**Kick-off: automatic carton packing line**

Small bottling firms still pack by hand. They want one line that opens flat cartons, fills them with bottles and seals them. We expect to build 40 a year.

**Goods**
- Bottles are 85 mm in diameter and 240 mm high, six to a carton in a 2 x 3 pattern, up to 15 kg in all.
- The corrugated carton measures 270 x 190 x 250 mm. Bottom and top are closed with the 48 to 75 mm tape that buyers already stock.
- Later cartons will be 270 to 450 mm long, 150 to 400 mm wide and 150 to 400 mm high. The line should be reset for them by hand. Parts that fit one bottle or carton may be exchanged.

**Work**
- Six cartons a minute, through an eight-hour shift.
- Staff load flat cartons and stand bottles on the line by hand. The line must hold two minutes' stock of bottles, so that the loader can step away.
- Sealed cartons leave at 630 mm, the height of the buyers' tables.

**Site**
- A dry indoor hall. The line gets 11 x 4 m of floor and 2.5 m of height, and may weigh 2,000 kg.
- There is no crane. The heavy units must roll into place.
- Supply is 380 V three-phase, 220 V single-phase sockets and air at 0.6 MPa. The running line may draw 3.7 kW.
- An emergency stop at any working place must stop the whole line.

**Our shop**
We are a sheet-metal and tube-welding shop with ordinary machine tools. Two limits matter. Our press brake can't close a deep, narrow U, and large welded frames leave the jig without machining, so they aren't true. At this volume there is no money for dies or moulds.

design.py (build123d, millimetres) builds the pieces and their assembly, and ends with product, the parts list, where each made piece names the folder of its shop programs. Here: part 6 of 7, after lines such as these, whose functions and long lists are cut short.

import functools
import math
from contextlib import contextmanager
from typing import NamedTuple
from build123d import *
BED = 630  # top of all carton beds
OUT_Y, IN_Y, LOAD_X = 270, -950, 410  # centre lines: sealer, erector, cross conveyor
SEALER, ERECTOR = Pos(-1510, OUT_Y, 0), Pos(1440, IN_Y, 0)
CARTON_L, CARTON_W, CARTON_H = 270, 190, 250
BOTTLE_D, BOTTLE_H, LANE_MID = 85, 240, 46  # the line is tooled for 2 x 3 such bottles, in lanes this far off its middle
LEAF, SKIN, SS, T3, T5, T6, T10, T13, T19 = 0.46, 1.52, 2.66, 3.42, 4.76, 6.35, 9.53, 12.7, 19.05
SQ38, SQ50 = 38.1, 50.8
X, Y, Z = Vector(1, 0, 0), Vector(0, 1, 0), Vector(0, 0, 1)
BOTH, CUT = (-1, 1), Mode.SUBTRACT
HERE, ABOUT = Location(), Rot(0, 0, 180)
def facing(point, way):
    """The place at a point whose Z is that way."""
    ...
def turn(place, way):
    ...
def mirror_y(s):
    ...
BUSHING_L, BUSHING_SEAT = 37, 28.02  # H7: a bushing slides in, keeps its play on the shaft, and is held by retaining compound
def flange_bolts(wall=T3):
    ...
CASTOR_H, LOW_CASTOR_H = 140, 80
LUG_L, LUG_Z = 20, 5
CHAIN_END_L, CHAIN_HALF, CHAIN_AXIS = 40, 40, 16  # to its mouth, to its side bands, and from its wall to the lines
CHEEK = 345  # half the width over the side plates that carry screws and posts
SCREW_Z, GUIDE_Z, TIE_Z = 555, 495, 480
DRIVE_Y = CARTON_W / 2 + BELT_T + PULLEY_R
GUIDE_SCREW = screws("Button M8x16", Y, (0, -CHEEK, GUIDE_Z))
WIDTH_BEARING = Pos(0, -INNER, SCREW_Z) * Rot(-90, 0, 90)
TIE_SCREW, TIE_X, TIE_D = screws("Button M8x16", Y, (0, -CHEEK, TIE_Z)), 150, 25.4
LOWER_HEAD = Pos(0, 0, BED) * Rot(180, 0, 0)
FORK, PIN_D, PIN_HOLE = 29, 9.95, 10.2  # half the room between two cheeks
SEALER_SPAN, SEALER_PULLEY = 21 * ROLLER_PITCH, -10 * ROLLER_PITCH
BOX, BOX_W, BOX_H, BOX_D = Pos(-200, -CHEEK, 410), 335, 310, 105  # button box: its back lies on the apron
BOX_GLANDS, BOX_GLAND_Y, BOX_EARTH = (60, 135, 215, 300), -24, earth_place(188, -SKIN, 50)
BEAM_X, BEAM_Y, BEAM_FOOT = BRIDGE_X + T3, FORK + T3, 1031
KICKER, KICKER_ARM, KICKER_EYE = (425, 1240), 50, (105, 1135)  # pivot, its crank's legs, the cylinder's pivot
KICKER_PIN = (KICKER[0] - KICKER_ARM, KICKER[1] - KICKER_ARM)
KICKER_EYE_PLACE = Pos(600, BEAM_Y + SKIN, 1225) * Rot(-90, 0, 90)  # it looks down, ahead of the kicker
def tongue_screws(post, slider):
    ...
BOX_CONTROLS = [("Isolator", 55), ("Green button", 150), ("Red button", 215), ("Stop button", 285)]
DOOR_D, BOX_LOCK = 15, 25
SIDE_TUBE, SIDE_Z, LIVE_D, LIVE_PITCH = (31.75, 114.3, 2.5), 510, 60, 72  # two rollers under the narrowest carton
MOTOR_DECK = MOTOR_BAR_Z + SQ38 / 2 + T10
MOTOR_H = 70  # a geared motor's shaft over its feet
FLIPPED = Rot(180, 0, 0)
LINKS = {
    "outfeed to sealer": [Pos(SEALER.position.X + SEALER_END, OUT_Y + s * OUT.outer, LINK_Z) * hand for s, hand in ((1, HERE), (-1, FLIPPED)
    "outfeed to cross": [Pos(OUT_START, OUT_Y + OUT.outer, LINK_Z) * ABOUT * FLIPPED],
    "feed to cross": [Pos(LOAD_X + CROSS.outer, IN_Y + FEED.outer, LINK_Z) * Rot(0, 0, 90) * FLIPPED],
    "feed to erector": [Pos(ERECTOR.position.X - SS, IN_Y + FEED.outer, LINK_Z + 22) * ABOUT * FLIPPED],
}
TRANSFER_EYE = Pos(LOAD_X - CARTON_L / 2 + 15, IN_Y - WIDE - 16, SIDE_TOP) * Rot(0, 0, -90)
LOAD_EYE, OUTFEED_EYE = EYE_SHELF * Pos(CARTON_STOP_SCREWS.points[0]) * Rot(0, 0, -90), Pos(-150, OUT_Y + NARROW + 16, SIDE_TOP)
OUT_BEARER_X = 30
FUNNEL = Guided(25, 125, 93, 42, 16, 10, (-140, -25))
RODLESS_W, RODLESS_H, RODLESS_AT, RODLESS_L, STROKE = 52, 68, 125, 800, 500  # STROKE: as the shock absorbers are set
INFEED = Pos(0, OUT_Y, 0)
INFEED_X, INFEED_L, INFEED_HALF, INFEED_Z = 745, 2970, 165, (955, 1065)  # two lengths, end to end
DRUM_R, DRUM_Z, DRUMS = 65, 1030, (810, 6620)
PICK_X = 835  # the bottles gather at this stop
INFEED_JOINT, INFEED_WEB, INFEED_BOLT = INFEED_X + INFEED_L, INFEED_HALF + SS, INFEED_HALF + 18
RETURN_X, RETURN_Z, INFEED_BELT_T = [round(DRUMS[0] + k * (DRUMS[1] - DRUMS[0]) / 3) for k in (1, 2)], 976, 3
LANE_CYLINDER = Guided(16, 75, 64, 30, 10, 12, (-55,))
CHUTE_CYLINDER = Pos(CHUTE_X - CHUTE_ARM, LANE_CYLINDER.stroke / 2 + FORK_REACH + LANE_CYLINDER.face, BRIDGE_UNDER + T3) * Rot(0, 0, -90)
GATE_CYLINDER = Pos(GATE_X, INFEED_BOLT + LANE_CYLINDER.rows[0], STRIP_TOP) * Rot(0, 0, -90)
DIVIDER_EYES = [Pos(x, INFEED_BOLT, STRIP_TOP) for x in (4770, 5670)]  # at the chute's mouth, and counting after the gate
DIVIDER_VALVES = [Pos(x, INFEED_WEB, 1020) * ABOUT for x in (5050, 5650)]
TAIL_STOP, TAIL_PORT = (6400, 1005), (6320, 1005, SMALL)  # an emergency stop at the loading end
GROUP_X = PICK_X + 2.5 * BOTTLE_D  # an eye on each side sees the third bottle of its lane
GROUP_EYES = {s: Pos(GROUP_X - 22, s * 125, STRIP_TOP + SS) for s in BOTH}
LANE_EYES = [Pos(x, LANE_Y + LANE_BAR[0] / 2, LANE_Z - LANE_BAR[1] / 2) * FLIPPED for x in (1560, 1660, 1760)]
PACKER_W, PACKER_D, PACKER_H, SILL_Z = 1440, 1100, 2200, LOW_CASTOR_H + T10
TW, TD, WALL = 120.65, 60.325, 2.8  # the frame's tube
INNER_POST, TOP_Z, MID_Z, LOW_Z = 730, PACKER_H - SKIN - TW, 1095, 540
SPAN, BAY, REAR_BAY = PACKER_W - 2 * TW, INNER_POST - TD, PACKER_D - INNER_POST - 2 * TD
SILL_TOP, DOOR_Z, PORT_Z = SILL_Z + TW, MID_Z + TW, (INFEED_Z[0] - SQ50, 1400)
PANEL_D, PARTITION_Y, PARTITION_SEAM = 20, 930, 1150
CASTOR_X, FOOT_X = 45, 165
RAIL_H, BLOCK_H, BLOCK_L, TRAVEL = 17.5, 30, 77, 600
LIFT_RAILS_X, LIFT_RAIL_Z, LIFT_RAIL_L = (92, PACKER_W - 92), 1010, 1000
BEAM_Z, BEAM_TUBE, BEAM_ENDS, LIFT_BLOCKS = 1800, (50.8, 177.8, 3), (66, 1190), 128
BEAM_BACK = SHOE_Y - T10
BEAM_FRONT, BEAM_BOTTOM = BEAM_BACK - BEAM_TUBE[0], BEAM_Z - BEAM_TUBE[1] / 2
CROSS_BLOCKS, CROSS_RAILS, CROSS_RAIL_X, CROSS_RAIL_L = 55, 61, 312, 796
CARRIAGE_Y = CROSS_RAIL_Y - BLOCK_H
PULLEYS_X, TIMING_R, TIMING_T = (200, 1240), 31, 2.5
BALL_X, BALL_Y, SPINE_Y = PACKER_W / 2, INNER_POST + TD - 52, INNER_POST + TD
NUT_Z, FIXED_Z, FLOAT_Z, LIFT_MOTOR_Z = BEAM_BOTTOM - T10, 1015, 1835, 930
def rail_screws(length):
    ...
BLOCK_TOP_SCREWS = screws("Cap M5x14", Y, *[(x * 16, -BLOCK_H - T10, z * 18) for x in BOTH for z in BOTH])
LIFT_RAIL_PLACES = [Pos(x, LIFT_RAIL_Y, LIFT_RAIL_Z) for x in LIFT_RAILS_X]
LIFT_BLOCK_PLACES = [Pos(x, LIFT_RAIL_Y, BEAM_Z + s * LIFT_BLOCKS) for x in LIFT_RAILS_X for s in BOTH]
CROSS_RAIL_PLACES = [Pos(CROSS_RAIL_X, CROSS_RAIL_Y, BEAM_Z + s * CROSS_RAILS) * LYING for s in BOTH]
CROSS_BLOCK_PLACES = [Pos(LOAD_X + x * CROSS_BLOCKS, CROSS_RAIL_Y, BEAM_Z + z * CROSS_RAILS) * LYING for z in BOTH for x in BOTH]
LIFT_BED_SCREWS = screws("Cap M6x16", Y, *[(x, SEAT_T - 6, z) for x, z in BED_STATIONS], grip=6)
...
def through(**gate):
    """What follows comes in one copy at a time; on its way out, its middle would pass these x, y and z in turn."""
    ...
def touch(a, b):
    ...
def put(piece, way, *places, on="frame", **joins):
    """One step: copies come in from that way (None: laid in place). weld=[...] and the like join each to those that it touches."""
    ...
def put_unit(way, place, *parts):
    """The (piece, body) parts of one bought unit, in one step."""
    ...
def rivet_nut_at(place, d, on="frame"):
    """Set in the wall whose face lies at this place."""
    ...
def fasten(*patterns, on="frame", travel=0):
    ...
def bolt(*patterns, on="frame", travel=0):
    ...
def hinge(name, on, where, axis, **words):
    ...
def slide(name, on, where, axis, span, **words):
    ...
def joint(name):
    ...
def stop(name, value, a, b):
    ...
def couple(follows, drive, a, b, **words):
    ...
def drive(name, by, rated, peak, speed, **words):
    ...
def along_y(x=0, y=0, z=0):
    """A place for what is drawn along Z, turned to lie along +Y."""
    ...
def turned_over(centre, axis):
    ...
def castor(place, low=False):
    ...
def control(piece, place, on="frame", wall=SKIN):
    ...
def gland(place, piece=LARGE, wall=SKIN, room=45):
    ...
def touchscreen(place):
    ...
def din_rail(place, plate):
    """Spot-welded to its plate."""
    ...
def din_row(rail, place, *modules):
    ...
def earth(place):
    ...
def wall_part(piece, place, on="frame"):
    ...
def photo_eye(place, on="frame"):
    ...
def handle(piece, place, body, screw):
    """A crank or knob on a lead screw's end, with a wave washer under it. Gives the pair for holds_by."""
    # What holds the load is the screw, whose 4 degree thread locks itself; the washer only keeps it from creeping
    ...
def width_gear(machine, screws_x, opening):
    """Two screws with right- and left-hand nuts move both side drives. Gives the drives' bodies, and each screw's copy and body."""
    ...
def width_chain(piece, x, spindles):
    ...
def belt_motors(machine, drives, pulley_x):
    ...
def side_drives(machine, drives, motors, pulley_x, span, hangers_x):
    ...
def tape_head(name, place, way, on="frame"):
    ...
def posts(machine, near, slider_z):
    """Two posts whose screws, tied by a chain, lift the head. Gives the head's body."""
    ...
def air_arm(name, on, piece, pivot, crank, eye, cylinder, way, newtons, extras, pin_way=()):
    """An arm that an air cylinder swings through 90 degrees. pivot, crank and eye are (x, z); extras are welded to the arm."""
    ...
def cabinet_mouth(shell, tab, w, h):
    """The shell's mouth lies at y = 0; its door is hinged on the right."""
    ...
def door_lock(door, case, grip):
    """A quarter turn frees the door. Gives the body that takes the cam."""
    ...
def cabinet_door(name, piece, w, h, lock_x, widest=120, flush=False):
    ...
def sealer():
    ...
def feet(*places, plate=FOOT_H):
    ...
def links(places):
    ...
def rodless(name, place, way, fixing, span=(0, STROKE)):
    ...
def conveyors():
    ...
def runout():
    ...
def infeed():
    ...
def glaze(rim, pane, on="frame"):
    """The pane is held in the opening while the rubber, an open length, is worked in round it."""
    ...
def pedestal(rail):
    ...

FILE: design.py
def pusher(name, way=Z * 30, **gate):
    rods = slide(name, "frame", (0, 0, PUSHER_Z), -X, (0, STROKE))
    with group(name, way):
        drive(rods, put_unit(Z, HERE, ("Pusher cylinder", "frame"), ("Pusher rods", rods)), 480, 480, 500)
        put("Pusher paddle", -X, on=rods)
        fasten(PUSHER_PADDLE_SCREWS, on=rods)
    with through(**gate):
        fasten(PUSHER_SCREWS)


def partition(bays):
    lower = put("Lower partition", Y * 200, weld=bays)
    with group("upper partition", Y * 200):
        upper = put("Upper partition", Z)
        with at(REAR_WALL):
            put("Earth stud", -Y * 15, PACKER_EARTH, weld=put("Drive plate", -Y, weld=upper))
            rows = [(din_rail(place, upper), place) for place in (Pos(x, 0, z) for x, z in PACKER_ROWS)]
    JOINS.extend([upper[0], other, "weld"] for other in bays + lower if touch(upper[0], other))
    return lower + upper, rows


def packer_frame():
    rows, rear = (0, INNER_POST, PACKER_D - TD), Pos(PACKER_W, PACKER_D, 0) * ABOUT
    posts, rails = [], []
    inward, as_sill = turned_over((TW / 2, TD / 2, 0), Z), turned_over((SPAN / 2, 0, TW / 2), Y)
    for y, (post, left_hand, right_hand) in zip(rows, (("Packer post", HERE, inward), ("Lift post", HERE, HERE), ("Packer post", inward, inward))):
        if y:
            piece, start = ("Bay rail", TD) if y == INNER_POST else ("Rear bay rail", INNER_POST + TD)
            bays = put(piece, Y * 20, *[Pos(x, start, z) for x in (0, PACKER_W - TD) for z in (SILL_Z, TOP_Z)], weld=posts)
        if y == rows[2]:
            walls, din_rows = partition(bays)
        with group(f"packer frame {rows.index(y) + 1}", Y * 200), at(rear if y == rows[2] else Pos(0, y, 0)):
            pair = put(post, Z, left_hand)
            levels = zip(("Packer sill", "Valve rail", "Packer sill"), (SILL_Z, LOW_Z, TOP_Z)) if y == INNER_POST else \
                zip(("Packer sill", "Door lintel", "Door lintel"), (SILL_Z, MID_Z, TOP_Z))
            row = [put(piece, X, Pos(TW, 0, z) * (as_sill if z == MID_Z else HERE), weld=pair)[0] for piece, z in levels]
            pair += put(post, X, Pos(PACKER_W, TD, 0) * ABOUT * right_hand, weld=row)
            if y != INNER_POST:
                put("Packer foot plate", -Z, HERE, Pos(PACKER_W, TD, 0) * ABOUT, weld=pair)
        if y:
            JOINS.extend([a, b, "weld"] for a in bays for b in pair if touch(a, b))
        posts += pair
        rails += row
    put("Bay transom", -X, Pos(0, TD, DOOR_Z - TD), weld=posts)
    put("Bay transom", X, Pos(PACKER_W - TD, TD, PORT_Z[1]), weld=posts)
    put("Outfeed bearer", -X, weld=posts)
    put("Infeed bearer", X, weld=posts)
    put("Support shelf", -Y * 30, weld=put("Lift spine", Y * 30, weld=rails))
    with at(OUT_PUSHER):
        pedestal(put("Outfeed bearer", Z * 100, Pos(PUSHER_MID - OUT_BEARER_X, -OUT_Y, SILL_Z + SQ50 - SIDE_Z), weld=rails))
    put("Packer floor", -Z, weld=rails)
    left, right_side = Pos(0, INNER_POST, 0) * Rot(0, 0, -90), Pos(PACKER_W, TD, 0) * Rot(0, 0, 90)
    put("Lower front panel", -Y, Pos(LOWER_PANEL_X, 0, SILL_TOP), weld=posts + rails)
    put("Lower rear panel", Y, rear * Pos(TW, 0, SILL_TOP), weld=posts)
    put("Rear bay panel", -X, left * Pos(-TD - REAR_BAY, 0, SILL_TOP), weld=posts + walls)
    put("Rear bay panel", X, right_side * Pos(BAY + TD, 0, SILL_TOP), weld=posts + walls)
    put("Upper right panel", X, right_side * Pos(0, 0, PORT_Z[1] + TD), weld=posts)
    put("Lower right panel", X, right_side * Pos(0, 0, SILL_TOP), weld=posts)
    put("Side window panel", -X, left * Pos(0, 0, DOOR_Z), weld=posts)
    return left * Pos(0, 0, DOOR_Z), din_rows


DOORWAY = {"x": 500, "z": 1600}


def screw_support(name, way, buffer_place):
    """A support unit with its buffer. Gives its turning ring."""
    with group(name.lower(), way):
        support, ring = put_unit(Z, HERE, (name, "frame"), (name + " ring", "lift screw", BALL_AXIS))
        put("Lift buffer", turn(buffer_place, Z), BALL_AXIS * buffer_place, glue=[support])
    return ring


def gantry():
    lift = slide("packer lift", "frame", (BALL_X, BALL_Y, NUT_Z), Z, (-TRAVEL, 0))
    traverse = slide("packer traverse", lift, (LOAD_X, CARRIAGE_Y, BEAM_Z), X, (0, TRAVEL))
    spindle = hinge("lift screw", "frame", (BALL_X, BALL_Y, FIXED_Z), Z)
    for k, place in enumerate(LIFT_RAIL_PLACES):
        put("Lift rail bed", -Y * 40, place)
        with through(y=600, **DOORWAY):
            fasten(LIFT_BED_SCREWS.at(place), LIFT_BED_JACKS.at(place))
        put("Lift rail", -Y * 40, place)
        with through(y=600, **DOORWAY):
            fasten(rail_screws(LIFT_RAIL_L).at(place))
            for p in LIFT_BLOCK_PLACES[2 * k:2 * k + 2]:  # run on over the rail's end, from their transport arbors
                put("Rail block", Z * (LIFT_RAIL_Z + LIFT_RAIL_L + BLOCK_L / 2 + 2 - p.position.Z), p, on=lift)
    floating = screw_support("Floating support", -Z * 30, Pos(0, 0, FLOAT_Z) * FLIPPED)
    fasten(FLOAT_SCREWS)
    with group("lift beam", [-Y * 250, -Z * 900]):
        beam = put("Lift beam", Z, on=lift)
        housing = put("Reducer housing", X, on=lift, weld=beam)
        put("Lift shoe", Y, *[Pos(x, 0, BEAM_Z) for x in LIFT_RAILS_X], on=lift, weld=beam + housing)
        put("Nut plate", -Z, on=lift, weld=beam)
        put("Traverse bed", -Y, on=lift)
        fasten(CROSS_BED_SCREWS, on=lift)
        for place in (LIFT_CHAIN[1], CROSS_CHAIN[0]):
            wall_part("Energy chain end", place, on=lift)
        for k, place in enumerate(CROSS_RAIL_PLACES):
            put("Traverse rail", -Y, place, on=lift)
            fasten(rail_screws(CROSS_RAIL_L).at(place), on=lift)
            for p in CROSS_BLOCK_PLACES[2 * k:2 * k + 2]:
                put("Rail block", X, p, on=traverse)
        put("Traverse buffer", -Y, *CROSS_BUFFERS, on=lift)
        fasten(*[BUFFER_SCREW.at(p) for p in CROSS_BUFFERS], on=lift)
        photo_eye(CROSS_HOME, on=lift)
        with at(REDUCER):
            output, rotor = hinge("traverse pulley", lift, (0, 0, 0), -Z), hinge("traverse rotor", lift, (0, 0, -90), -Z)
            _, shaft, hub = put_unit(-Z, HERE, ("Reducer", lift), ("Reducer output", output), ("Reducer input", rotor))
            fasten(REDUCER_SCREWS, on=lift)
            by = put_unit(-Z, Pos(0, 0, -90), ("Traverse servo", lift), ("Traverse servo shaft", rotor))
            JOINS.append([by[1], hub, "press"])  # a slit hub, drawn shut by a screw inside the reducer
            fasten(SERVO_SCREWS, on=lift)
        with at(PULLEY_AXIS):
            pulley = put("Timing pulley", Z, Pos(0, 0, PULLEY_Z), on=output, press=[shaft])[0]
            with at(Pos(PULLEYS_X[0] - PULLEYS_X[1], 0, 0)):
                idling = hinge("traverse idler", lift, (0, 0, PULLEY_Z), -Z)
                idler = put_unit(Z, HERE, ("Timing stud", lift), ("Timing idler", idling, Pos(0, 0, PULLEY_Z)))[1]
        fasten(TIMING_STUD_SCREW, on=lift)
        belt = put("Timing belt", None, on=lift)[0]
        clamp = put("Belt clamp", -Y, on=traverse)[0]
    couple(output, traverse, pulley, clamp, belt=belt)
    couple(idling, output, idler, pulley, belt=belt)
    couple(rotor, output, hub, shaft, ratio=10, unit=True)
    drive(traverse, by, 700, 2100, 800)
    with through(y=500, **DOORWAY):
        fasten(*[BLOCK_TOP_SCREWS.at(p) for p in LIFT_BLOCK_PLACES], on=lift)
    screw, nut = put_unit([-Z * 200, -Y * 300, -Z * 562], HERE, ("Ball screw", spindle, BALL_AXIS), ("Ball nut", lift))
    fasten(NUT_SCREWS, on=lift)
    fixed = screw_support("Fixed support", -Z * 112, Pos(0, 0, FIXED_Z + 45))
    JOINS.extend([ring, screw, "press"] for ring in (fixed, floating))  # the fixed end has a lock nut as well, the floating end a circlip
    fasten(SUPPORT_SCREWS, travel=100)
    with through(x=900, z=1600):
        photo_eye(LIFT_HOME)
    wall_part("Energy chain end", LIFT_CHAIN[0])
    coupling = put("Coupling", -Z * 80, BALL_AXIS, on=spindle, clamp=[screw])
    by = put_unit(-Z * 46, BALL_AXIS * Pos(0, 0, LIFT_MOTOR_Z), ("Lift servo", "frame"), ("Lift servo shaft", spindle))
    JOINS.append([by[1], coupling[0], "clamp"])
    fasten(LIFT_MOTOR_SCREWS, travel=230)
    couple(spindle, lift, screw, nut, ratio=-360 / 20, unit=True)
    drive(lift, by, 1350, 4000, 600, brake=True)
    with group("packer head", -Y * 30):
        plate = put("Traverse carriage", Z, on=traverse)
        put("Chain carrier", Z, on=traverse, weld=plate)
        column = put("Head column", -Z, on=traverse, weld=put("Head arm", -Y, on=traverse, weld=plate))
        put("Head flange", -Z, on=traverse, weld=column)
        put("Head plate", -Z, on=traverse)
        fasten(HEAD_SCREWS, on=traverse)
        put("Gripper", -Z, *[Pos(x, y, HEAD_PLATE_Z) for x, y in GRIPPERS], on=traverse)
        wall_part("Gripper valve", HEAD_VALVE, on=traverse)
        wall_part("Energy chain end", CROSS_CHAIN[1], on=traverse)
    fasten(*[BLOCK_TOP_SCREWS.at(p) for p in CROSS_BLOCK_PLACES], CLAMP_SCREWS, on=traverse)


def packer_doors(name, piece, **gate):
    """A pair, drawn as seen from outside; the right one is the left one turned over."""
    a, b = DOOR_AXIS[0] + 1.5 * WALL, DOOR_AXIS[1] - 1.5 * WALL
    widest = 180 - math.degrees(math.asin((DOOR_AXIS[1] + 1.5 * WALL) / math.hypot(a, b)) + math.atan2(b, a))  # the door meets its post
    with at(Pos(PACKER_W / 2, 0, 0)):
        put("Door mullion", -Y * 60)
        with through(x=gate["x"], y=gate["y"]):
            fasten(*MULLION_SCREWS)
    for s, side in zip(BOTH, ("left", "right")):
        x = PACKER_W / 2 + s * (SPAN / 2 - DOOR_AXIS[0])
        swing = hinge(f"{name} {side} door", "frame", (x, DOOR_AXIS[1], DOOR_Z), Z * s, range=[0, round(widest, 1)], holds_by="hand")
        with at(Pos(PACKER_W / 2 + s * (SPAN / 2 - DOOR_SWITCH_X), 0, TOP_Z)):
            put("Door switch", -Z * 20)
            fasten(DOOR_SWITCH_SCREW, travel=45)
        put("Door spacer", -Y * 40, Pos(x, DOOR_AXIS[1], DOOR_Z))
        leaf = Pos(PACKER_W / 2, 0, (DOOR_Z + TOP_Z) / 2) * Rot(0, 90 + 90 * s, 0) * Pos(DOOR_GAP - SPAN / 2, 0, -DOOR_H / 2)
        lock = Pos(DOOR_LOCK_X, 0, DOOR_H / 2) * Rot(90, 0, 0)
        with group(swing, -Y), at(leaf):
            put(piece, Z, on=swing)
            if piece == "Packer door":
                glaze("Door window rim", "Door window", on=swing)
            with at(lock):
                turning = door_lock(swing, "Flush lock", "Flush lock handle")
        for place in (Pos(x, DOOR_AXIS[1], DOOR_Z), Pos(x, DOOR_AXIS[1], TOP_Z) * FLIPPED):
            rivet_nut_at(place, 6)
            put("Door pivot", turn(place, Z) * 19, place)
        with through(**gate):
            put("Flush lock cam", turn(lock, -Z) * 50, leaf * lock, on=turning)


def packer():
    panel_place, rows = packer_frame()
    for place in (HERE, Pos(PACKER_W, TD, 0) * ABOUT, Pos(0, PACKER_D - TD, 0), Pos(PACKER_W, PACKER_D, 0) * ABOUT):
        castor(place * Pos(CASTOR_X, TD / 2, 0), low=True)
        feet(place * Pos(FOOT_X, TD / 2, 0), plate=LOW_CASTOR_H)
    for x, z, piece in PORTS.values():
        with through(x=1000, z=1600):
            gland(facing((x, PARTITION_Y, z), -Y), piece)
    for piece, (x, z) in INLETS.items():
        with through(z=1600):
            gland(facing((x, PACKER_D, z), Y), piece)
    with at(panel_place), through(x=500):
        glaze("Side window rim", "Side window")
    gantry()
    put("Roof", Z)
    fasten(ROOF_SCREWS)
    for piece, place in zip(("Air unit", "Valve", "Valve", "Valve"), PACKER_AIR):
        with through(y=500, z=1600):
            wall_part(piece, Pos(TW, INNER_POST, LOW_Z) * place)
    with at(REAR_WALL):
        earth(PACKER_EARTH)
        for (rail, place), modules in zip(rows, (("Breaker", "Breaker", "Power supply"), ("Plc", "Safety relay", "Contactor", "Contactor"), ("Terminal strip",) * 2, ("Terminal strip",) * 3)):
            din_row(rail, place, *modules)
        put("Servo drive", -Y * 10, *DRIVE_PLACES[:2])
        put("Inverter", -Y * 10, *DRIVE_PLACES[2:])
        fasten(*[DRIVE_SCREWS.at(p) for p in DRIVE_PLACES])
    with group("screen box", -X):
        with at(SCREEN_BOX):
            box = put("Screen box", Z)
            put("Earth stud", X * 15, SCREEN_EARTH, weld=box)
        put("Screen arm plate", X, weld=put("Screen arm", X, *[Pos(0, TD / 2, z) for z in (1305, 1375)], weld=box))
        with at(SCREEN_BOX):
            earth(SCREEN_EARTH)
            touchscreen(SCREEN)
            gland(Pos(*SCREEN_GLAND, 0) * FLIPPED)
            for piece, x, z in SCREEN_CONTROLS:
                control(piece, Pos(x, 0, z) * Rot(90, 0, 0))
            put("Screen box back", Y * 40)
            fasten(*SCREEN_BACK_SCREWS)
    fasten(ARM_PLATE_SCREWS)


def doors():
    packer_doors("front", "Packer door", x=620, z=1000, y=-100)
    joint("front right door")["range"][1] = 104  # there it meets the erector's guard
    with at(Pos(PACKER_W, PACKER_D, 0) * ABOUT):
        packer_doors("rear", "Rear door", x=300, z=700, y=PACKER_D + 100)
        with at(Pos(TW, 0, SILL_TOP)):
            put("Service hatch", -Y)
            fasten(HATCH_SCREWS)


EYE = Pos(ERECTOR_L - HALF50, -RAIL_AT, BODY_TOP)


def erector_frame():
    base = put("Base rail", Z, Pos(0, RAIL_AT, SILL_Z))
    cross = put("Base cross rail", -Y, *[Pos(x, 0, SILL_Z) for x in CROSS_RAILS_X], weld=base)
    base += put("Base rail", -Y, Pos(0, -RAIL_AT, SILL_Z), weld=cross)
    put("Foot plate", -Z, *[Pos(x, s * RAIL_AT, LOW_CASTOR_H) for x in CASTORS_X for s in BOTH], weld=base)
    soles = [Pos(CROSS_RAILS_X[end], s * ERECTOR_FEET_Y, 0) for end in (0, -1) for s in BOTH]
    put("Foot plate", -Z, *[p * Pos(0, 0, LOW_CASTOR_H) for p in soles], weld=cross)
    put("Folder deck", Z, weld=cross)
    with at(ERECTOR_PUSHER):
        pedestal(cross)
    put("Opening rail post", Z, HERE, OPENING, weld=cross)
    put("Magazine bracket", Z, HERE, Pos(2 * BRACKET_X + T6, 0, 0), weld=cross)
    stubs = put("Bearer post", Z, *[Pos(x, s * RAIL_AT, 0) for x in BEARERS_X for s in BOTH], weld=base)
    put("Cheek bearer", Z, *[Pos(x, 0, 0) for x in BEARERS_X], weld=stubs)
    uprights = put("Erector post", Z, *[Pos(x, RAIL_AT, 0) for x in (HALF50, ERECTOR_L / 2, ERECTOR_L - HALF50)], Pos(ERECTOR_L - HALF50, -RAIL_AT, 0), weld=base)
    uprights += put("Erector post", Z, *[Pos(CUP_WALL + HALF50, 0, 0) * p for p in CUP_POSTS], weld=cross)
    lying = Pos(CUP_CHAIN_X, ERECTOR_HALF - 5, BODY_TOP - SQ50 - SQ38 / 2) * Rot(90, 0, 0) * Pos(*OPENING_POST, BASE_TOP).inverse()
    put("Opening rail post", -Z, lying, weld=put("Rear top rail", Z, weld=uprights))  # a third one bears the cable chain
    put("Foot plate", Z, EYE, weld=put("Right top rail", Z, weld=uprights))
    front = put("Front post", Z, *[Pos(x, -RAIL_AT, 0) for x in (HALF50, STUB_X)], weld=base)
    front += put("Front top rail", Z, weld=front)
    put("Blank gate", X * 20, weld=front)
    with group("outlet panel", -X):
        put("Outlet rib", -X, *[Pos(0, 0, z) for z in (200, 280, 360, 440)], weld=put("Outlet panel", -X))
    fasten(*OUTLET_SCREWS)
    put("Front panel", -Y, weld=base + front[-1:])
    wall = put("Erector rear panel", Y, weld=uprights)
    with at(TAPE_DOOR):
        collar = put("Tape door frame", -Y, weld=wall)
        with at(Pos(0, -PANEL_D, 0)):
            cabinet_mouth(collar, "Button box keeper", TAPE_DOOR_W, TAPE_DOOR_H)
    put("Erector right panel", X, weld=uprights)
    for x in CASTORS_X:
        for s in BOTH:
            castor(Pos(x, s * RAIL_AT, 0) * ABOUT, low=True)
    feet(*soles, plate=LOW_CASTOR_H)
    put("Eye bolt", Z, EYE * Pos(0, 0, T10))
    for piece, (x, z) in ERECTOR_INLETS.items():
        gland(facing((x, ERECTOR_HALF + SKIN, z), Y), piece)


def flap_folders():
    for (name, place), paddle in zip(FOLDERS.items(), ("End paddle", "End paddle", "Folder paddle", "Folder paddle")):
        with group(name + " fork", [Z * 20, X * 20]):
            cheeks = put("Folder cheek", Z * 20, place, place * Pos(0, 2 * FORK + T3, 0), weld=put("Folder foot", Z, place))
            if "front" in name:
                put("Flap tongue", Z * 40, weld=cheeks)
        with at(place):
            with through(**({"y": IN_Y + math.copysign(300, place.position.Y), "x": ERECTOR.position.X + 860, "z": 900} if place.position.Y else {})):
                fasten(FOLDER_FOOT_SCREWS)
            air_arm(name, "frame", "Folder lever", (0, 0), FOLDER_CRANK, FOLDER_EYE, "Folder", Z * 280, 415, [(paddle, X)], [-Y * 90, Z * 1300] if "far" in name else ())

def magazine():
    with at(MAGAZINE):
        shoe = slide("magazine pusher", "frame", (MAGAZINE_MID, SHOE_AT, FEED_ROD_Z), Y, (0, ROD_ENDS[0] - ROD_ENDS[1] - SHOE_L))
        with group("magazine", -Y * 260):
            beam = put("Magazine beam", Z)
            ties = put("Magazine tie", X, Pos(0, ROD_ENDS[0], 0), Pos(0, ROD_ENDS[1] - T6, 0), weld=beam)
            put("Magazine beam", X, turned_over((MAGAZINE_MID, 0, -MAGAZINE_TUBE[1] / 2), Y), weld=ties)
            with group("blank pusher", Z):
                body = put("Magazine shoe", Z, on=shoe)
                for s, way, y in ((-1, -Y, SHOE_AT), (-1, Y, SHOE_AT + BUSHING_L), (1, -Y, SHOE_AT)):
                    put("Ball bushing", way, along_y(MAGAZINE_MID + s * MAGAZINE_RODS, y, FEED_ROD_Z), on=shoe, glue=body)
                rods = put("Magazine rod", Y, *[Pos(MAGAZINE_MID + s * MAGAZINE_RODS, 0, 0) for s in BOTH])
                joint(shoe)["holds_by"] = put("Thumb screw", -Z, Pos(*SHOE_CLAMP, FEED_ROD_Z - 8), on=shoe) + rods[1:]
                put("Blank pusher", Z, on=shoe)
                fasten(BLANK_PUSHER_SCREWS, on=shoe)
            fasten(*FEED_ROD_SCREWS)
        fasten(MAGAZINE_SCREWS, mirror_x(MAGAZINE_SCREWS))
        for value, tie in zip(joint(shoe)["range"], ties[::-1]):
            stop(shoe, value, body[0], tie)
    for side, x, pattern in (("left", 0, BLANK_RAIL_SCREWS), ("right", 2 * MAGAZINE_HALF - SS, mirror_x(BLANK_RAIL_SCREWS))):
        rise = slide(side + " blank rail", "frame", (MAGAZINE_MID - MAGAZINE_HALF + x, PICK_Y, BLANK_EDGE), Z, BLANK_RISE)
        rail = put("Blank rail", Z * 260, Pos(x, 0, 0), on=rise)[0]
        fasten(pattern.at(MAGAZINE))
        clamp = BODIES["frame"][-1]
        joint(rise)["holds_by"] = [clamp, rail]
        for value in BLANK_RISE:
            stop(rise, value, rail, clamp)


def cup_carriage():
    with group("cup rails", -X * 5):
        put("Cup rail bed", Z)
        carriage = rodless("cup carriage", CUP_RODLESS, Z * 60, CUP_RODLESS_SCREWS, CUP_SPAN)
        put("Cup driver", -X * 10, on=carriage)
        fasten(CUP_DRIVER_SCREWS, on=carriage)
        for k, place in enumerate(CUP_RAIL_PLACES):
            put("Traverse rail", -X, place)
            fasten(rail_screws(CROSS_RAIL_L).at(place))
            for p in CUP_BLOCK_PLACES[2 * k:2 * k + 2]:
                put("Rail block", Y, p, on=carriage)
    with through():
        fasten(*[CUP_BED_SCREWS.at(p) for p in CUP_POSTS], travel=60)
    with group("cup head", Z * 200):
        plate = put("Cup carriage", Z, on=carriage)
        beam = put("Cup beam", -X, on=carriage, weld=plate)
        put("Cup gusset", -Z, on=carriage, weld=plate + beam)
        post = put("Cup post", -Z, on=carriage, weld=beam)
        put("Cup arm", -Y, *[Pos(CUP_POST_X, CUP_Y - SQ38 / 2, z) for z in CUP_ROWS], on=carriage, weld=post)
        stems = [along_y(CUP_POST_X + s * 88, CUP_Y - SQ38 / 2 - T6, z) for z in CUP_ROWS for s in BOTH]
        put("Suction cup", -Y, *stems, on=carriage)
        put("Cup nut", Y * 12, *[p * Pos(0, 0, T6) for p in stems], on=carriage)
        wall_part("Ejector", EJECTOR, on=carriage)
    with through():
        fasten(*[BLOCK_TOP_SCREWS.at(p) for p in CUP_BLOCK_PLACES], on=carriage)


def guards():
    with group("guard frame", Z):
        sills = put("Rear guard sill", Z)
        sills += put("Right guard sill", -Y, weld=sills)
        rear = put("Guard upright", Z, *[Pos(x, GUARD_Y, 0) for x in (GUARD / 2, *MULLIONS, GUARD_X)], weld=sills[:1])
        front = put("Guard upright", Z, Pos(GUARD_X, GUARD_END + GUARD / 2, 0), weld=sills[1:])
        middle = (BODY_TOP + GUARD_TOP) / 2  # the heads are the sills, turned over
        head = put("Rear guard sill", Z, turned_over((ERECTOR_L / 2, 0, middle), Y), weld=rear)
        put("Right guard sill", Z, turned_over((0, (GUARD_END + ERECTOR_HALF - GUARD) / 2, middle), X), weld=front + head)
    with through():
        fasten(GUARD_FOOT_SCREWS, travel=47)
    for piece, x, w in REAR_PANES:
        with at(Pos(x, ERECTOR_HALF, 0)):
            if piece == "Middle guard pane":
                with group("guard hatch", Y * 60):
                    put(piece, Y)
                    put("Pane handle", -Y)
                    fasten(HANDLE_SCREWS)
            else:
                put(piece, Y * 20)
            fasten(pane_screws(w))
    with at(RIGHT_PANE):
        put("Right guard pane", Y)
        fasten(pane_screws(RIGHT_PANE_W))


def erector():
    with group("erector", X * 200):
        erector_frame()
        flap_folders()
        with group("erector belts", Z * 400):
            put("Far cheek", Z)
            drives, spindles = width_gear("erector", ERECTOR_SCREWS_X, (75 - CARTON_W / 2, 200 - CARTON_W / 2))
            with at(Pos(ERECTOR_HEAD_X, 0, 0)), group("erector tape pocket", Z):
                ties = put("Bed tie", Z, Pos(-TIE_X, 0, 0))
                runners = put("Near runner", -Y, weld=ties)
                ties += put("Bed tie", -Y, Pos(TIE_X, 0, 0), weld=runners)
                put("Far runner", Y, weld=ties)
                tape_head("erector tape", LOWER_HEAD, Z)
            put("Near cheek", -Y)
            bolt(*[flange_bolts().at(Pos(x, 0, 0) * WIDTH_BEARING) for x in ERECTOR_SCREWS_X])
            screw, crank, _ = spindles[1]
            joint(drives[0])["holds_by"] = handle("Knob", Pos(ERECTOR_SCREWS_X[1], -CHEEK, SCREW_Z) * Rot(90, 0, 0), crank, screw)
            for hand in (HERE, ABOUT):
                fasten(*[GUIDE_SCREW.at(Pos(x, 0, 0) * hand) for x in ERECTOR_SCREWS_X], *[TIE_SCREW.at(Pos(ERECTOR_HEAD_X + s * TIE_X, 0, 0) * hand) for s in BOTH])
            motors = belt_motors("erector", drives, ERECTOR_PULLEY)
            head = posts("erector", ERECTOR_POST, ERECTOR_SLIDER)
            width_chain("Erector width chain", ERECTOR_SCREWS_X[1], spindles)
        for s, pattern in zip(BOTH, (CHEEK_SCREWS, mirror_y(CHEEK_SCREWS))):
            with through(y=IN_Y + s * 240):
                fasten(pattern)
        side_drives("erector", drives, motors, ERECTOR_PULLEY, ERECTOR_SPAN, ERECTOR_SCREWS_X)
        tongues = tongue_screws(ERECTOR_POST, ERECTOR_SLIDER)
        with group("top plate", X * 60):
            bar = put("Top plate bar", Z, on=head)
            put("Top plate ear", -X, *[Pos(0, t.points[0][1], 0) for t in tongues], on=head, weld=bar)
            put("Standoff", -Z, *[Pos(*p[:2], 0) for p in TOP_PLATE_SCREWS.points], on=head, weld=bar)
            put("Top plate", -Z, on=head)
            fasten(TOP_PLATE_SCREWS, on=head)
        fasten(*tongues, on=head)
        put("Top tie", -X)
        fasten(*TOP_TIE_AT)
        cup_carriage()
        with at(ERECTOR_PUSHER):
            pusher("carton pusher", [Z * 3, -X * 70, Z * 200])
        put("Right blank gate", -Y * 10)
        with at(OPENING), group("opening rail", Z * 50):
            put("Opening rail web", Z, weld=put("Opening rail", Z))
        fasten(OPENING_SCREWS, OPENING_SCREWS.at(OPENING))
        magazine()
        for piece, place in zip(("Air unit", "Valve terminal", "Valve terminal"), ERECTOR_AIR):
            wall_part(piece, place)
        photo_eye(BELT_EYE)
        with at(TAPE_DOOR_SWITCH):
            put("Door switch", -Z * 30)
            fasten(DOOR_SWITCH_SCREW, travel=45)
        with at(TAPE_DOOR * Pos(0, -PANEL_D, 0)):
            cabinet_door("tape door", "Tape door", TAPE_DOOR_W, TAPE_DOOR_H, BOX_LOCK, widest=102.5)  # there its lock meets the packer
        guards()
        with at(CABINET):
            mouth = Pos(0, -CABINET_D, 0)
            with group("control cabinet", -Y):
                shell = put("Control cabinet", Z)
                rows = [(din_rail(place, shell), place) for place in (Pos(90, -SKIN, 440), Pos(90, -SKIN, 220))]
                with at(mouth):
                    cabinet_mouth(shell, "Control cabinet keeper", CABINET_W, CABINET_H)
                put("Earth stud", -Y * 15, CABINET_EARTH, weld=shell)
                for piece, x, y in CABINET_CONTROLS:
                    control(piece, Pos(x, y, CABINET_H))
                touchscreen(Pos(*CABINET_SCREEN, CABINET_H))
            fasten(CABINET_SCREWS)
            earth(CABINET_EARTH)
            for x, z, piece in CABINET_PORTS:
                gland(facing((x, SS, z - CABINET.position.Z), Y), piece, wall=SS + SKIN, room=80)
            din_row(*rows[0], "Plc", "Safety relay", "Power supply")
            din_row(*rows[1], "Breaker", "Contactor", "Contactor", "Terminal strip", "Belt inverter")
            with at(mouth):
                cabinet_door("control cabinet door", "Control cabinet door", CABINET_W, CABINET_H, CABINET_LOCK, flush=True)


def carton():
    """It lies on the feed conveyor, and is carried to the transfer."""
    start = ERECTOR.position.X - CARTON_L / 2 - 5
    body = slide("carton", "frame", (start, IN_Y, BED), -X, (0, start - LOAD_X), loose=True)
    put("Carton", Z, Pos(start, IN_Y, BED), on=body)


# ---------------------------------------------------------------- cables and hoses
POWER, SIGNAL, HOSE, CONDUIT, EARTH = "#26282b rubber", "#7c8085 rubber", "#2f6fc0 rubber", "#141416 rubber", "#9ab820 rubber"


def run(start, *moves, on="frame"):
    """Corners on one body. A move is an axis and the coordinate to go to, or a whole point."""
    corners, moves = [Vector(start)], list(moves)
    while moves:
        move = moves.pop(0)
        corners.append(Vector(move) if isinstance(move, tuple) else corners[-1] + move * (moves.pop(0) - corners[-1].dot(move)))
    return on, corners


def cable(d, finish, *runs):
    """One sheath with all its cores, bent at a little over three diameters; between two runs it hangs free."""
    stations = []
    for body, corners in runs:
        ways = [(b - a).normalized() for a, b in zip(corners, corners[1:])]
        points = [(corners[0], ways[0])]
        for corner, before, after in zip(corners[1:], ways, ways[1:]):
            back = 3.2 * d * math.tan(math.radians(before.get_angle(after)) / 2)
            points += [(corner - before * back, before), (corner + after * back, after)]
        stations += [[body, point(*p), heading(way)] for p, way in [*points, (corners[-1], ways[-1])]]
    CABLES.append({"d": d, "finish": finish, "through": stations})


def lead(d, finish, start, *moves, on="frame"):
    cable(d, finish, run(start, *moves, on=on))


def jumper(d, finish, start, x, over, end=None):
    """Between two modules or controls; over: the height at which it crosses."""
    lead(d, finish, start, Z, over, X, x, Z, end or start[2])


def earth_wire(stud, *moves):
    """From a stud's lug to the earth terminal."""
    lead(4, EARTH, (stud * Pos(LUG_L, 0, LUG_Z)).position, *moves)


def packer_wiring():
    lift, traverse, behind, before = "packer lift", "packer traverse", PARTITION_Y + 30, PARTITION_Y - 58
    under, over, strips = 1348, 1512, 1372  # terminals: of the drives, and of the signal strips

    def from_drive(port, y=985):
        x, z, _ = PORTS[port]
        return (x, y, under), Z, z, Y

    def from_strip(k):
        (x, z), lower = SIGNALS[k // 2], k >= 10
        return (x + 4 - 8 * (k % 2), behind + 14 * lower, strips + 12.3 * lower), Z, z, Y, before + 8 - 20 * lower

    def to_beam(across, *moves):
        """The run up to the lift's energy chain and down its fixed side, and the start of the run that comes out at the beam."""
        x = LIFT_CHAIN_X + across
        return run(*moves, Z, 1670 + across, (x, PARTITION_Y - CHAIN_AXIS, 1670 + across), Z, 1440), (x, BEAM_BACK + CHAIN_AXIS, BEAM_Z - CHAIN_END_L)

    def to_head(start, across, *moves):
        """The run over the beam into the traverse's energy chain, and the one that comes out at the carriage."""
        y, (fixed, moving), (low, high) = CROSS_CHAIN_Y + across, CROSS_CHAIN_X, CROSS_CHAIN_Z
        return (run(start, Z, 1970 + across, X, 620 + across, (620 + across, y, low + CHAIN_AXIS), X, fixed + CHAIN_END_L, on=lift),
                run((moving + CHAIN_END_L, y, high - CHAIN_AXIS), *moves, on=traverse))

    # In the rear bay
    earth_wire(REAR_WALL * PACKER_EARTH, Z, 1652)
    x, z = INLETS["Three phase inlet"]
    lead(12, POWER, (x, PACKER_D - 10, z), Y, 1025, X, 1330, Z, 1680, X, 1230, Y, 979.5)
    for x, z, end in ((1215, 1615, 395), (1150, 1578, 365)):  # to the screen box's isolator, and back
        lead(10, POWER, (x, behind - 3, 1652), Z, z, Y, 1055, X, end, Z, 1490, Y, behind - 3, Z, 1428)
    jumper(8, POWER, (1175, behind - 5, 1708), 1229, 1790, 1859)
    lead(8, POWER, (1155, behind - 5, 1708), Z, 1859)
    jumper(6, POWER, (1173, behind, 1941), 1126, 1990, 1955)
    jumper(6, SIGNAL, (1101, behind, 1955), 900, 1990, 1945)
    jumper(4, SIGNAL, (800, behind, 1945), 770, 1975, 1950)
    jumper(4, SIGNAL, (780, behind - 15, 1850), 745, 1820, 1845)
    jumper(10, POWER, (1229, behind, 1941), 736, 2020, 1955)
    jumper(10, POWER, (752, behind + 18, 1955), 685, 1995)
    lead(10, POWER, (690, behind + 15, 1845), Z, 1760, Y, 1040, Z, 1580, X, DRIVES_X[-1] + 20, Z, over)
    lead(8, SIGNAL, (850, behind + 15, 1855), Z, 1600, Y, 1030, X, DRIVES_X[0] + 20, Z, over)
    for a, b in zip(DRIVES_X, DRIVES_X[1:]):
        lead(10, POWER, (a - 15, 1005, over), Z, 1555, X, b + 15, Z, over)
    lead(10, SIGNAL, (810, behind, 1855), Z, 1740, X, 520, Z, 1428)
    lead(6, SIGNAL, (772, behind, 1850), Z, 1790, X, 408, Z, 1428)
    for x in (505, 440):
        jumper(6, SIGNAL, (x, behind - 17, 1428), x - 40, 1455)

    # Motors
    for port, d, y in (("lift power", 10, 985), ("lift encoder", 6, 1020)):
        lead(d, POWER, *from_drive(port, y), before, X, 590, Y, BALL_Y, X, BALL_X - 68)
    for port, d, y, across, socket in (("traverse power", 10, 985, 12, 165), ("traverse encoder", 6, 1020, 24, 207)):
        fixed, start = to_beam(across, *from_drive(port, y), before)
        cable(d, POWER, fixed, run(start, Z, 1880, Y, REDUCER.position.Y + socket, X, 1120, Z, BEAM_Z, X, PULLEYS_X[1] - 58, on=lift))
    for s in BOTH:  # the energy chains' side bands
        for ends, bodies, slack in ((LIFT_CHAIN, ("frame", lift), 110), (CROSS_CHAIN, (lift, traverse), 10)):
            (a, b), (c, d) = [[tuple((end * Pos(hand * CHAIN_HALF, -CHAIN_AXIS, -CHAIN_END_L - out)).position) for out in (0, reach)]
                              for end, hand, reach in zip(ends, (s, -s), (slack, 10))]
            cable(14, CONDUIT, run(a, b, on=bodies[0]), run(d, c, on=bodies[1]))
    box_z = MOTOR_DECK + MOTOR_H
    lead(8, POWER, *from_drive("infeed"), before, X, DRUMS[0], Y, 500, Z, DRUM_Z, Y, OUT_Y + INFEED_WEB + T10 + 4)
    lead(8, POWER, *from_drive("feed"), before - 30, Z, 300, X, 220, Y, -946, X, 80, Z, box_z, X, 138)
    lead(8, POWER, *from_drive("cross"), before, X, 406, Y, 420, Z, box_z, Y, 485.5)
    lead(8, POWER, *from_drive("outfeed"), before, X, 180, Y, 690, X, 90, Y, 311, X, -330, Z, box_z, X, -409.7)

    # Sensors, valves, guards, and the stop loop and ready contacts of the other machines
    fixed, start = to_beam(-12, *from_strip(0), X, 610)
    cable(6, SIGNAL, fixed, *to_head(start, 8, X, 360, Y, 400, X, 515, Y, 228, Z, 1656, X, LOAD_X + 75))
    fixed, start = to_beam(-22, *from_strip(1), X, 590)
    cable(6, SIGNAL, fixed, run(start, Z, 1860, X, 248, Z, 1680, Y, BEAM_FRONT - 25, Z, 1730, on=lift))
    lead(6, SIGNAL, *from_strip(2), Z, 1722, X, 830, Y, 775, X, 774)
    for k, x, z in ((3, 1080, 690), (4, 1220, 675)):
        lead(6, SIGNAL, *from_strip(k), Z, z, X, x, Y, 715, Z, 587.3)
    lead(6, SIGNAL, *from_strip(5), Z, 706, X, 514, Y, 406)  # the load eye
    lead(6, SIGNAL, *from_strip(6), Z, 504, X, 640, Y, -680, Z, 440, Y, -1255, X, TRANSFER_EYE.position.X, Z, 645, Y, -1216)
    lead(6, SIGNAL, *from_strip(7), Z, 850, X, 1290, Y, 520, Z, 1380, Y, 86, Z, 1290, X, LANE_EYES[0].position.X + 14)
    for k, s, z, y in ((10, 1, 875, 520), (11, -1, 865, 66.6)):
        lead(6, SIGNAL, *from_strip(k), Z, z, X, 1100, Y, y, Z, 1135, Y, OUT_Y + GROUP_EYES[s].position.Y, X, GROUP_X + 8)
    to_stop = (X, TAIL_PORT[0] - 60, Y, OUT_Y + 230, (TAIL_PORT[0], OUT_Y + 230, TAIL_PORT[1]), Y, OUT_Y + INFEED_HALF - 38, X, TAIL_STOP[0] - 20)
    for k, z, x, level, end in ((12, 900, 1240, 996, (X, DIVIDER_VALVES[0].position.X - 75)), (13, 890, 1260, 975, to_stop)):
        lead(6, SIGNAL, *from_strip(k), Z, z, X, x, Y, 510, Z, level, Y, OUT_Y + 185, *end)
    lead(6, SIGNAL, *from_strip(14), Z, 725, X, 580, Y, 715, Z, 587.3)  # the funnel's valve
    lead(6, SIGNAL, *from_strip(16), Z, 700, X, 180, Y, 560, X, OUTFEED_EYE.position.X + 22, Z, 650, Y, OUTFEED_EYE.position.Y + 9)
    x, y, _ = (SEALER * BOX * Pos(BOX_GLANDS[3], BOX_GLAND_Y + 4, 0)).position
    lead(6, SIGNAL, *from_strip(17), Z, 290, X, 180, Y, 690, X, 90, Y, 150, X, -640, Z, 462, Y, 20, X, x, Z, 355, Y, y, Z, 440, (x + 16, y, 475), Z, 500)  # to the sealer's safety relay
    for a, b in zip(LANE_EYES, LANE_EYES[1:]):
        lead(6, SIGNAL, (a.position.X + 30, 86, 1290), X, b.position.X + 14)
    x, z = ERECTOR.position.X + CABINET_PORTS[3][0], CABINET_PORTS[3][1]
    loop = [(ERECTOR.position.X - 15, IN_Y - out, height) for out, height in ((255, 400), (290, 365), (335, 385), (366, 520))]  # it hangs before the outlet panel
    lead(6, SIGNAL, *from_strip(8), Z, 430, X, 720, Y, 60, Z, 504, X, 652, Y, -690, Z, 450, Y, -1100, X, loop[0][0], Y, -1170, *loop,
         Z, 645, X, 1505, Z, z - 45, X, x, Y, IN_Y - 420, Z, z, Y, IN_Y - 535, Z, 335, X, x - 60, Z, 402)
    lead(6, SIGNAL, *from_strip(9), Z, 790, Y, 835, Z, 705, X, 560, Y, 700, X, 898, Z, 582.3)  # the dump valve
    x, z, _ = PORTS["doors"]
    lead(6, SIGNAL, (380, behind, 1428), Z, z - 60, Y, 1020, Z, z, Y, 1074, X, 638)
    lead(6, SIGNAL, (802, 1074, z), X, x, Y, 26, X, 802)
    for y, s in ((32, 1), (PACKER_D - 32, -1)):
        lead(6, SIGNAL, (675, y, z - 6), Y, y + s * 40, X, 765, Y, y)

    # The screen box
    x, z, _ = PORTS["screen"]
    low, top = [tuple((SCREEN_BOX * Pos(*SCREEN_GLAND, h)).position) for h in (-155, SCREEN_AT[1] - SCREEN_CUTOUT[1])]
    lead(14, CONDUIT, (378, 979.5, 1400), Y, 1028, Z, z, X, x, Y, 110, X, -90, low, top)
    with at(SCREEN_BOX):
        earth_wire(SCREEN_EARTH, Z, SCREEN_CONTROLS[0][2], X, SCREEN_CONTROLS[0][1] - 15)
        for (_, x, z), side in zip(SCREEN_CONTROLS, (1, 1, -1, -1, -1)):
            lead(4, SIGNAL, (x + 15 * side, 26, z), X, x + 30 * side, Z, SCREEN_AT[1] - SCREEN_CUTOUT[1])

    # Air
    x, z, _ = PORTS["air"]
    lead(10, HOSE, (x, PACKER_D - 10, z), Y, 705, X, 800, Z, 566, X, 853.7)
    lead(8, HOSE, (907.6, 714, 574), X, 985.7)
    lead(8, HOSE, (907.6, 702, 560), X, 945, Z, 500, X, 1140, Z, 564.3)
    fixed, start = to_beam(-1, (907.6, 660, 566), X, 980, Z, 720, Y, before - 30)
    cable(8, HOSE, fixed, *to_head(start, -8, X, 340, Y, 228, Z, 1656, X, LOAD_X - 35))
    lead(8, HOSE, (902, 685, 550.3), Z, 445, (450, 714, 445), Z, 574, X, 485.7)
    for x, z in ((503, 830), (535, 960)):
        lead(6, HOSE, (x, 695, 576), Y, 665, Z, z, X, LOAD_X, Y, OUT_Y + CARTON_W / 2 + T10 + FUNNEL.h)
    lead(8, HOSE, (907.6, 650, 576), X, 1280, Y, 540, Z, 1042, Y, OUT_Y + 190, X, DIVIDER_VALVES[0].position.X - 10, Z, 1008)
    neck = HEAD_PLATE_Z - 13
    lead(6, HOSE, (LOAD_X, 225, 1644), Z, 1550, Y, 186, Z, neck, Y, GRIPPERS[0][1] - 12, on=traverse)
    for a, b in [*zip(GRIPPERS, GRIPPERS[2:]), GRIPPERS[2:4]]:
        way = (Vector(b) - Vector(a)).normalized() * 12
        lead(6, HOSE, Vector(*a, neck) + way, tuple(Vector(*b, neck) - way), on=traverse)
    for x, port in ((1005, 760), (1035, 1240)):
        lead(8, HOSE, (x, 695, 576), Y, 560, Z, PUSHER_Z, X, port, Y, OUT_Y + 50)
    for k in (0, 1):
        lead(8, HOSE, (1145 + 30 * k, 695, 576), Y, 565, Z, 280 - 12 * k, X, 250 + 12 * k, Y, -450 - 12 * k, X, 100, Z, 750 + 12 * k, Y, -518, X, 162 + 14 * k, Z, 702)


def divider_wiring():
    """One sheath from the packer serves both valves and both eyes."""
    first, second = [p.position.X for p in DIVIDER_VALVES]
    lead(6, SIGNAL, (first + 35, 185, 996), X, second - 75)
    lead(8, HOSE, (first + 15, 190, 1008), Z, 1042, X, second - 10, Z, 1008)
    for x, eye, cylinder in zip((first, second), DIVIDER_EYES, (CHUTE_CYLINDER, GATE_CYLINDER)):
        lead(5, SIGNAL, (x - 55, INFEED_WEB + 30, 996), Y, 225, Z, 1080, X, eye.position.X + 22, Z, 1130, Y, INFEED_BOLT + 9)
        for s in BOTH:
            u, v, w = (cylinder * Pos(-LANE_CYLINDER.length, s * 10, LANE_CYLINDER.h / 2)).position
            lead(6, HOSE, (x + s * 15, INFEED_WEB + 35, 996), Y, 275 + s * 6, Z, 1060, X, u, Z, w, Y, v)


def sealer_wiring():
    head, y = "sealer height", -CHEEK + BOX_GLAND_Y
    motors, conduit, safety = [BOX.position.X + x for x in BOX_GLANDS[1:]]
    with at(BOX):
        earth_wire(BOX_EARTH, Z, 112)
        jumper(6, POWER, (62, -46, 258), 102, 226, 195)
        for a, b in ((105, 145), (160, 270)):
            jumper(6, POWER, (a, -25, 195), b, 217)
        jumper(4, SIGNAL, (285, -12, 195), 316, 215, 190)  # 24 V to the safety relay
        jumper(4, SIGNAL, (BOX_CONTROLS[3][1], -52, 258), 320, 225, 190)  # the stop button's two channels
        jumper(4, SIGNAL, (326, -36, 190), 172, 238, 195)  # the relay's contacts: to the contactors' coils,
        jumper(4, SIGNAL, (326, -11, 90), 238, 60, 112)  # and to the terminals of the eye and the kicker's valve
        lead(8, POWER, (BOX_GLANDS[0], BOX_GLAND_Y, 10), Z, 99)
        lead(6, POWER, (50, -45, 181), Z, 220, (50, -60, 240), Z, 258)
        for (_, a), (_, b) in zip(BOX_CONTROLS, BOX_CONTROLS[1:3]):
            lead(6, POWER, (a + 15, -60, BOX_H - 26), X, b - 15)
        for x, port in ((BOX_CONTROLS[1][1] + 5, 110), (BOX_CONTROLS[2][1], 165)):
            jumper(4, POWER, (x, -52, 258), port, 225, 195)
        jumper(4, POWER, (172, -24, 85), 200, 60, 112)
    for s, side in zip(BOTH, ("near", "far")):
        cable(8, POWER, run((motors + s * 4.2, y, 495), Z, 370, Y, -300 + 5 * s, Z, 470, Y, s * 200, X, -560),
              run((SEALER_PULLEY + 70, s * (DRIVE_Y - 46), 418), X, SEALER_PULLEY + 25, on=f"sealer {side} drive"))
    for d, finish, off, start, end in ((16, CONDUIT, 0, ((conduit, y, 522), Z, 335, Y, -200, X, -185), (Z, 975, Y, 165, X, -245, Z, 1055)),
                                       (8, CONDUIT, 13, ((-341, -315, 446), X, -172, Z, 380), (Z, 1000, Y, 130, X, -238, Z, 1054))):
        cable(d, finish, run(*start, Y, 385, Z, 1400, (-140 + off, 250, 1400)), run((-44 + off / 2, 30 + off / 2, 1330), (-44 + off / 2, off * 0.8, 1260), *end, on=head))
    lead(6, SIGNAL, (safety + 16, y - 4, 500), Z, 475, (safety, y - 4, 440), Z, 355, Y, -270, X, -298, Z, 440, X, -324)  # the dump valve
    aim = (Vector(*KICKER_PIN) - Vector(*KICKER_EYE)).normalized()
    for k, reach in enumerate((25, 204)):
        x, z = KICKER_EYE[0] + reach * aim.X + 26 * aim.Y, KICKER_EYE[1] + reach * aim.Y - 26 * aim.X
        cable(6, HOSE, run((BEAM_X + 15 + 10 * k, 85, 1054), Z, 1012, Y, 8 - 16 * k, Z, 1060, X, x - 50, on=head),
              run((x + 4, 8 - 16 * k, z - 20), (x, 8 - 16 * k, z), on="kicker cylinder"))
    lead(5, SIGNAL, (BEAM_X + 30, 165, 1060), X, -150, Y, 46, X, 340, Z, KICKER_EYE_PLACE.position.Z - 22, X, KICKER_EYE_PLACE.position.X - 9, on=head)


def erector_wiring():
    y, carriage, low = -ERECTOR_HALF - 35, "cup carriage", 120  # the leads cross under the tape roll
    (mains, z, _), (motors, *_), (valves, *_), _, (safety, *_) = CABINET_PORTS
    with at(CABINET):
        earth_wire(CABINET_EARTH, Z, 192)
        lead(6, POWER, (120, -45, 261), Z, 330, X, 52, Y, -100, Z, CABINET_H - 52)
        lead(6, POWER, (63, -100, CABINET_H - 52), Z, 355, Y, -30, X, 160, Z, 275)
        jumper(6, POWER, (178, -15, 275), 218, 297)
        jumper(6, POWER, (205, -50, 275), 330, 345, 297.5)  # from the two contactors, in series, to the inverter
        jumper(4, SIGNAL, (200, -15, 395), 355, 365, 297.5)
        jumper(6, POWER, (230, -40, 275), 300, 330, 385)
        jumper(6, SIGNAL, (300, -30, 495), 220, 530, 485)
        jumper(4, SIGNAL, (230, -18, 485), 258, 510, 490)
        lead(6, SIGNAL, (180, -52, 485), Z, CABINET_H - 30)
        lead(4, SIGNAL, (258, -50, 490), Z, 515, X, 345, Y, -100, Z, CABINET_H - 26, X, 370)
        lead(8, SIGNAL, (220, -25, 395), Z, 300, X, 280, Z, 248)
        lead(4, SIGNAL, (258, -50, 390), Z, 310, X, 175, Z, 275)
        lead(6, SIGNAL, (250, -12, 390), Z, 248)  # the safety relay's terminals for the dump valve, the door switch and the stop loop
    x, inlet_z = ERECTOR_INLETS["Mains inlet"]
    lead(8, POWER, (x, ERECTOR_HALF - 8.5, inlet_z), Y, 410, Z, low - 15, Y, -300, X, mains, Y, -400, Z, z, Y, y, Z, 330, X, 120, Z, 389)
    for s, side, moves in ((-1, "near", (Y, -150)), (1, "far", (Y, -400, Z, low, Y, 150))):
        cable(8, POWER, run((345 + 10 * s, y - 35, 352.5), Z, 320 + 5 * s, X, motors + 4.2 * s, Z, z, *moves, X, 130),
              run((ERECTOR_PULLEY, s * (DRIVE_Y - 54), 330), Z, 388, on=f"erector {side} drive"))
    lead(8, SIGNAL, (valves - 55, y, 402), Z, 340, X, valves, Z, z, Y, -400, Z, low, Y, 300, X, 520, Z, 180, Y, 436, X, 790, Z, 684.6)
    for s, end in ((-1, (X, 600, Z, 690, (678, 404, 690), Z, 744.6)), (1, (X, 560, Z, 690, Y, 493, Z, 745.2))):  # the dump valve, the door switch
        lead(6, SIGNAL, (251 + 4 * s, y + 8, 402), Z, 358 - 4 * s, X, safety + 4 * s, Z, z, Y, -400, Z, low + 12, Y, 421 - 4 * s, *end)
    lead(5, SIGNAL, (BELT_EYE.position.X + 9, 430, 816), X, 790, Z, 782.6)
    x, inlet_z = ERECTOR_INLETS["Air inlet"]
    lead(10, HOSE, (x, ERECTOR_HALF - 8.5, inlet_z), Y, 430, Z, 760, X, 673)
    for finish, start, end, z in ((HOSE, 727, 780, 760), (HOSE, 880, 910, 760), (SIGNAL, 880, 910, 720)):
        lead(8, finish, (start, 436, z), X, end)
    ports = [((place.position.X + x, 398 + 16 * k, 690.6)) for place in ERECTOR_AIR[1:] for x in (-32, 0, 32) for k in (0, 1)]
    for n, (name, place) in enumerate(FOLDERS.items()):
        for k, height in enumerate((-210, -81)):
            port, mouth, out = [tuple((place * Pos(x, 0, height)).position) for x in (-47, -60, -100 - 12 * k)]
            level = 200 + 16 * (2 * n + k)
            x = out[0] + (8 * k - 4 if n > 1 else 0)
            start = ports[2 * n + k]
            cable(6, HOSE, run(start, *((Z, level + 60, (x, start[1], level)) if abs(x - start[0]) < 40 else (Z, level, X, x)), Y, out[1], Z, out[2] - 25),
                  run(mouth, port, on=name + " cylinder"))
    for k in (0, 1):
        lead(6, HOSE, ports[8 + k], Z, 570 - 10 * k, X, ERECTOR_PUSHER.position.X + 40 + 520 * k, Y, 100, Z, PUSHER_Z, Y, 50)
        level = CUP_Z - 10 + 20 * k
        lead(6, HOSE, ports[10 + k], Z, level, X, 1860, (1920, 388, level), X, CUP_FACE - RODLESS_W - 4)
    cable(20, CONDUIT, run((1010, 436, 740), X, 1720, (1840, 436, 780), X, CUP_CHAIN_X, Y, -200, Z, 915, Y, -130),
          run((CUP_CHAIN_X, 170, 915), Y, 268, X, 1450, (1360, 268, 862), X, EJECTOR.position.X + 45, on=carriage))
    for s in BOTH:  # the lower cups' hoses go down behind the cups, clear of the opening rail
        x = CUP_POST_X + s * 88
        lead(6, HOSE, (EJECTOR.position.X - 32 + 8 * s, 276, 850), Z, 790, (x, 276, 740), Z, CUP_ROWS[0], Y, 220.6, on=carriage)
        lead(6, HOSE, (EJECTOR.position.X + 24 + 16 * s, 270, 850), Z, CUP_ROWS[1], X, x, Y, 220.6, on=carriage)

def line():
    packer()
    infeed()
    conveyors()
    with at(OUT_PUSHER):
        pusher("outfeed pusher", z=280)
    with at(SEALER), group("sealer", -X * 200):
        sealer()
    links(LINKS["outfeed to sealer"])
    runout()
    with at(ERECTOR):
        erector()
    links(LINKS["feed to erector"])
    doors()
    carton()
    packer_wiring()
    with at(INFEED):
        divider_wiring()
    with at(SEALER):
        sealer_wiring()
    with at(ERECTOR):
        erector_wiring()


def cycle():
    """One round of all stations. A beat is its seconds, its moves, and the belts and rollers that wait meanwhile."""
    arms = lambda names, out: {name + " rod": sum(joint(name + " rod")["range"]) * out for name in names}
    ends, sides, strokes = list(FOLDERS)[:2], list(FOLDERS)[2:], ("cup carriage", "transfer", "outfeed pusher")
    over_group, pick = PICK_X + 1.5 * BOTTLE_D - LOAD_X, round(DRUM_Z + DRUM_R + INFEED_BELT_T + BOTTLE_H - 45 - HEAD_PLATE_Z + GRIPPER_L)
    place = pick + BED + 6 - DRUM_Z - DRUM_R - INFEED_BELT_T  # the bottles come to stand on the carton's floor
    feed, picking, folding = ["feed conveyor"], ["feed conveyor", "infeed belt"], ["erector near belt", "erector far belt"]
    taping = lambda head, out: {f"{head} tape {part}": joint(f"{head} tape {part}")["range"][1] * out for part in ("entry arm", "wiping arm", "knife")}
    shift = LANE_CYLINDER.stroke
    beats = [(1.2, {"packer traverse": over_group, **dict.fromkeys(strokes, STROKE), **arms(["kicker"], 1), "bottle gate": shift}, feed),
             (0.4, {"packer lift": pick, **taping("upper", 1), **taping("lower", 1)}, picking),
             (0.4, {"packer lift": 0}, picking),
             (1.2, {"packer traverse": 0, **dict.fromkeys(strokes, 0), "chute cylinder": shift}, feed),
             (0.4, {**arms(ends, 1), **arms(["kicker"], 0), **taping("upper", 0), **taping("lower", 0), "funnel": -FUNNEL.stroke, "bottle gate": 0, "carton": 95}, []),
             (1.6, {"packer lift": place, "carton pusher": STROKE, "carton": 450}, []),
             (0.4, {**arms(sides, 1), "carton": 535}, folding),
             (1.4, {"packer lift": 0, "carton pusher": 0, **arms(ends, 0), **taping("erector", 1), "carton": 860}, []),
             (0.4, {**arms(sides, 0), **taping("erector", 0), "funnel": 0, "carton": joint("carton")["range"][1]}, [])]
    speeds = {d["joint"]: d["speed"] for d in DRIVES if "range" not in joint(d["joint"])}
    turned_by, show = dict.fromkeys(speeds, 0), []
    for seconds, move, waiting in beats:
        turned_by = {name: round(angle + speeds[name] * seconds * (name not in waiting)) for name, angle in turned_by.items()}
        show.append({"move": {**move, **turned_by}, "seconds": seconds})
    return show
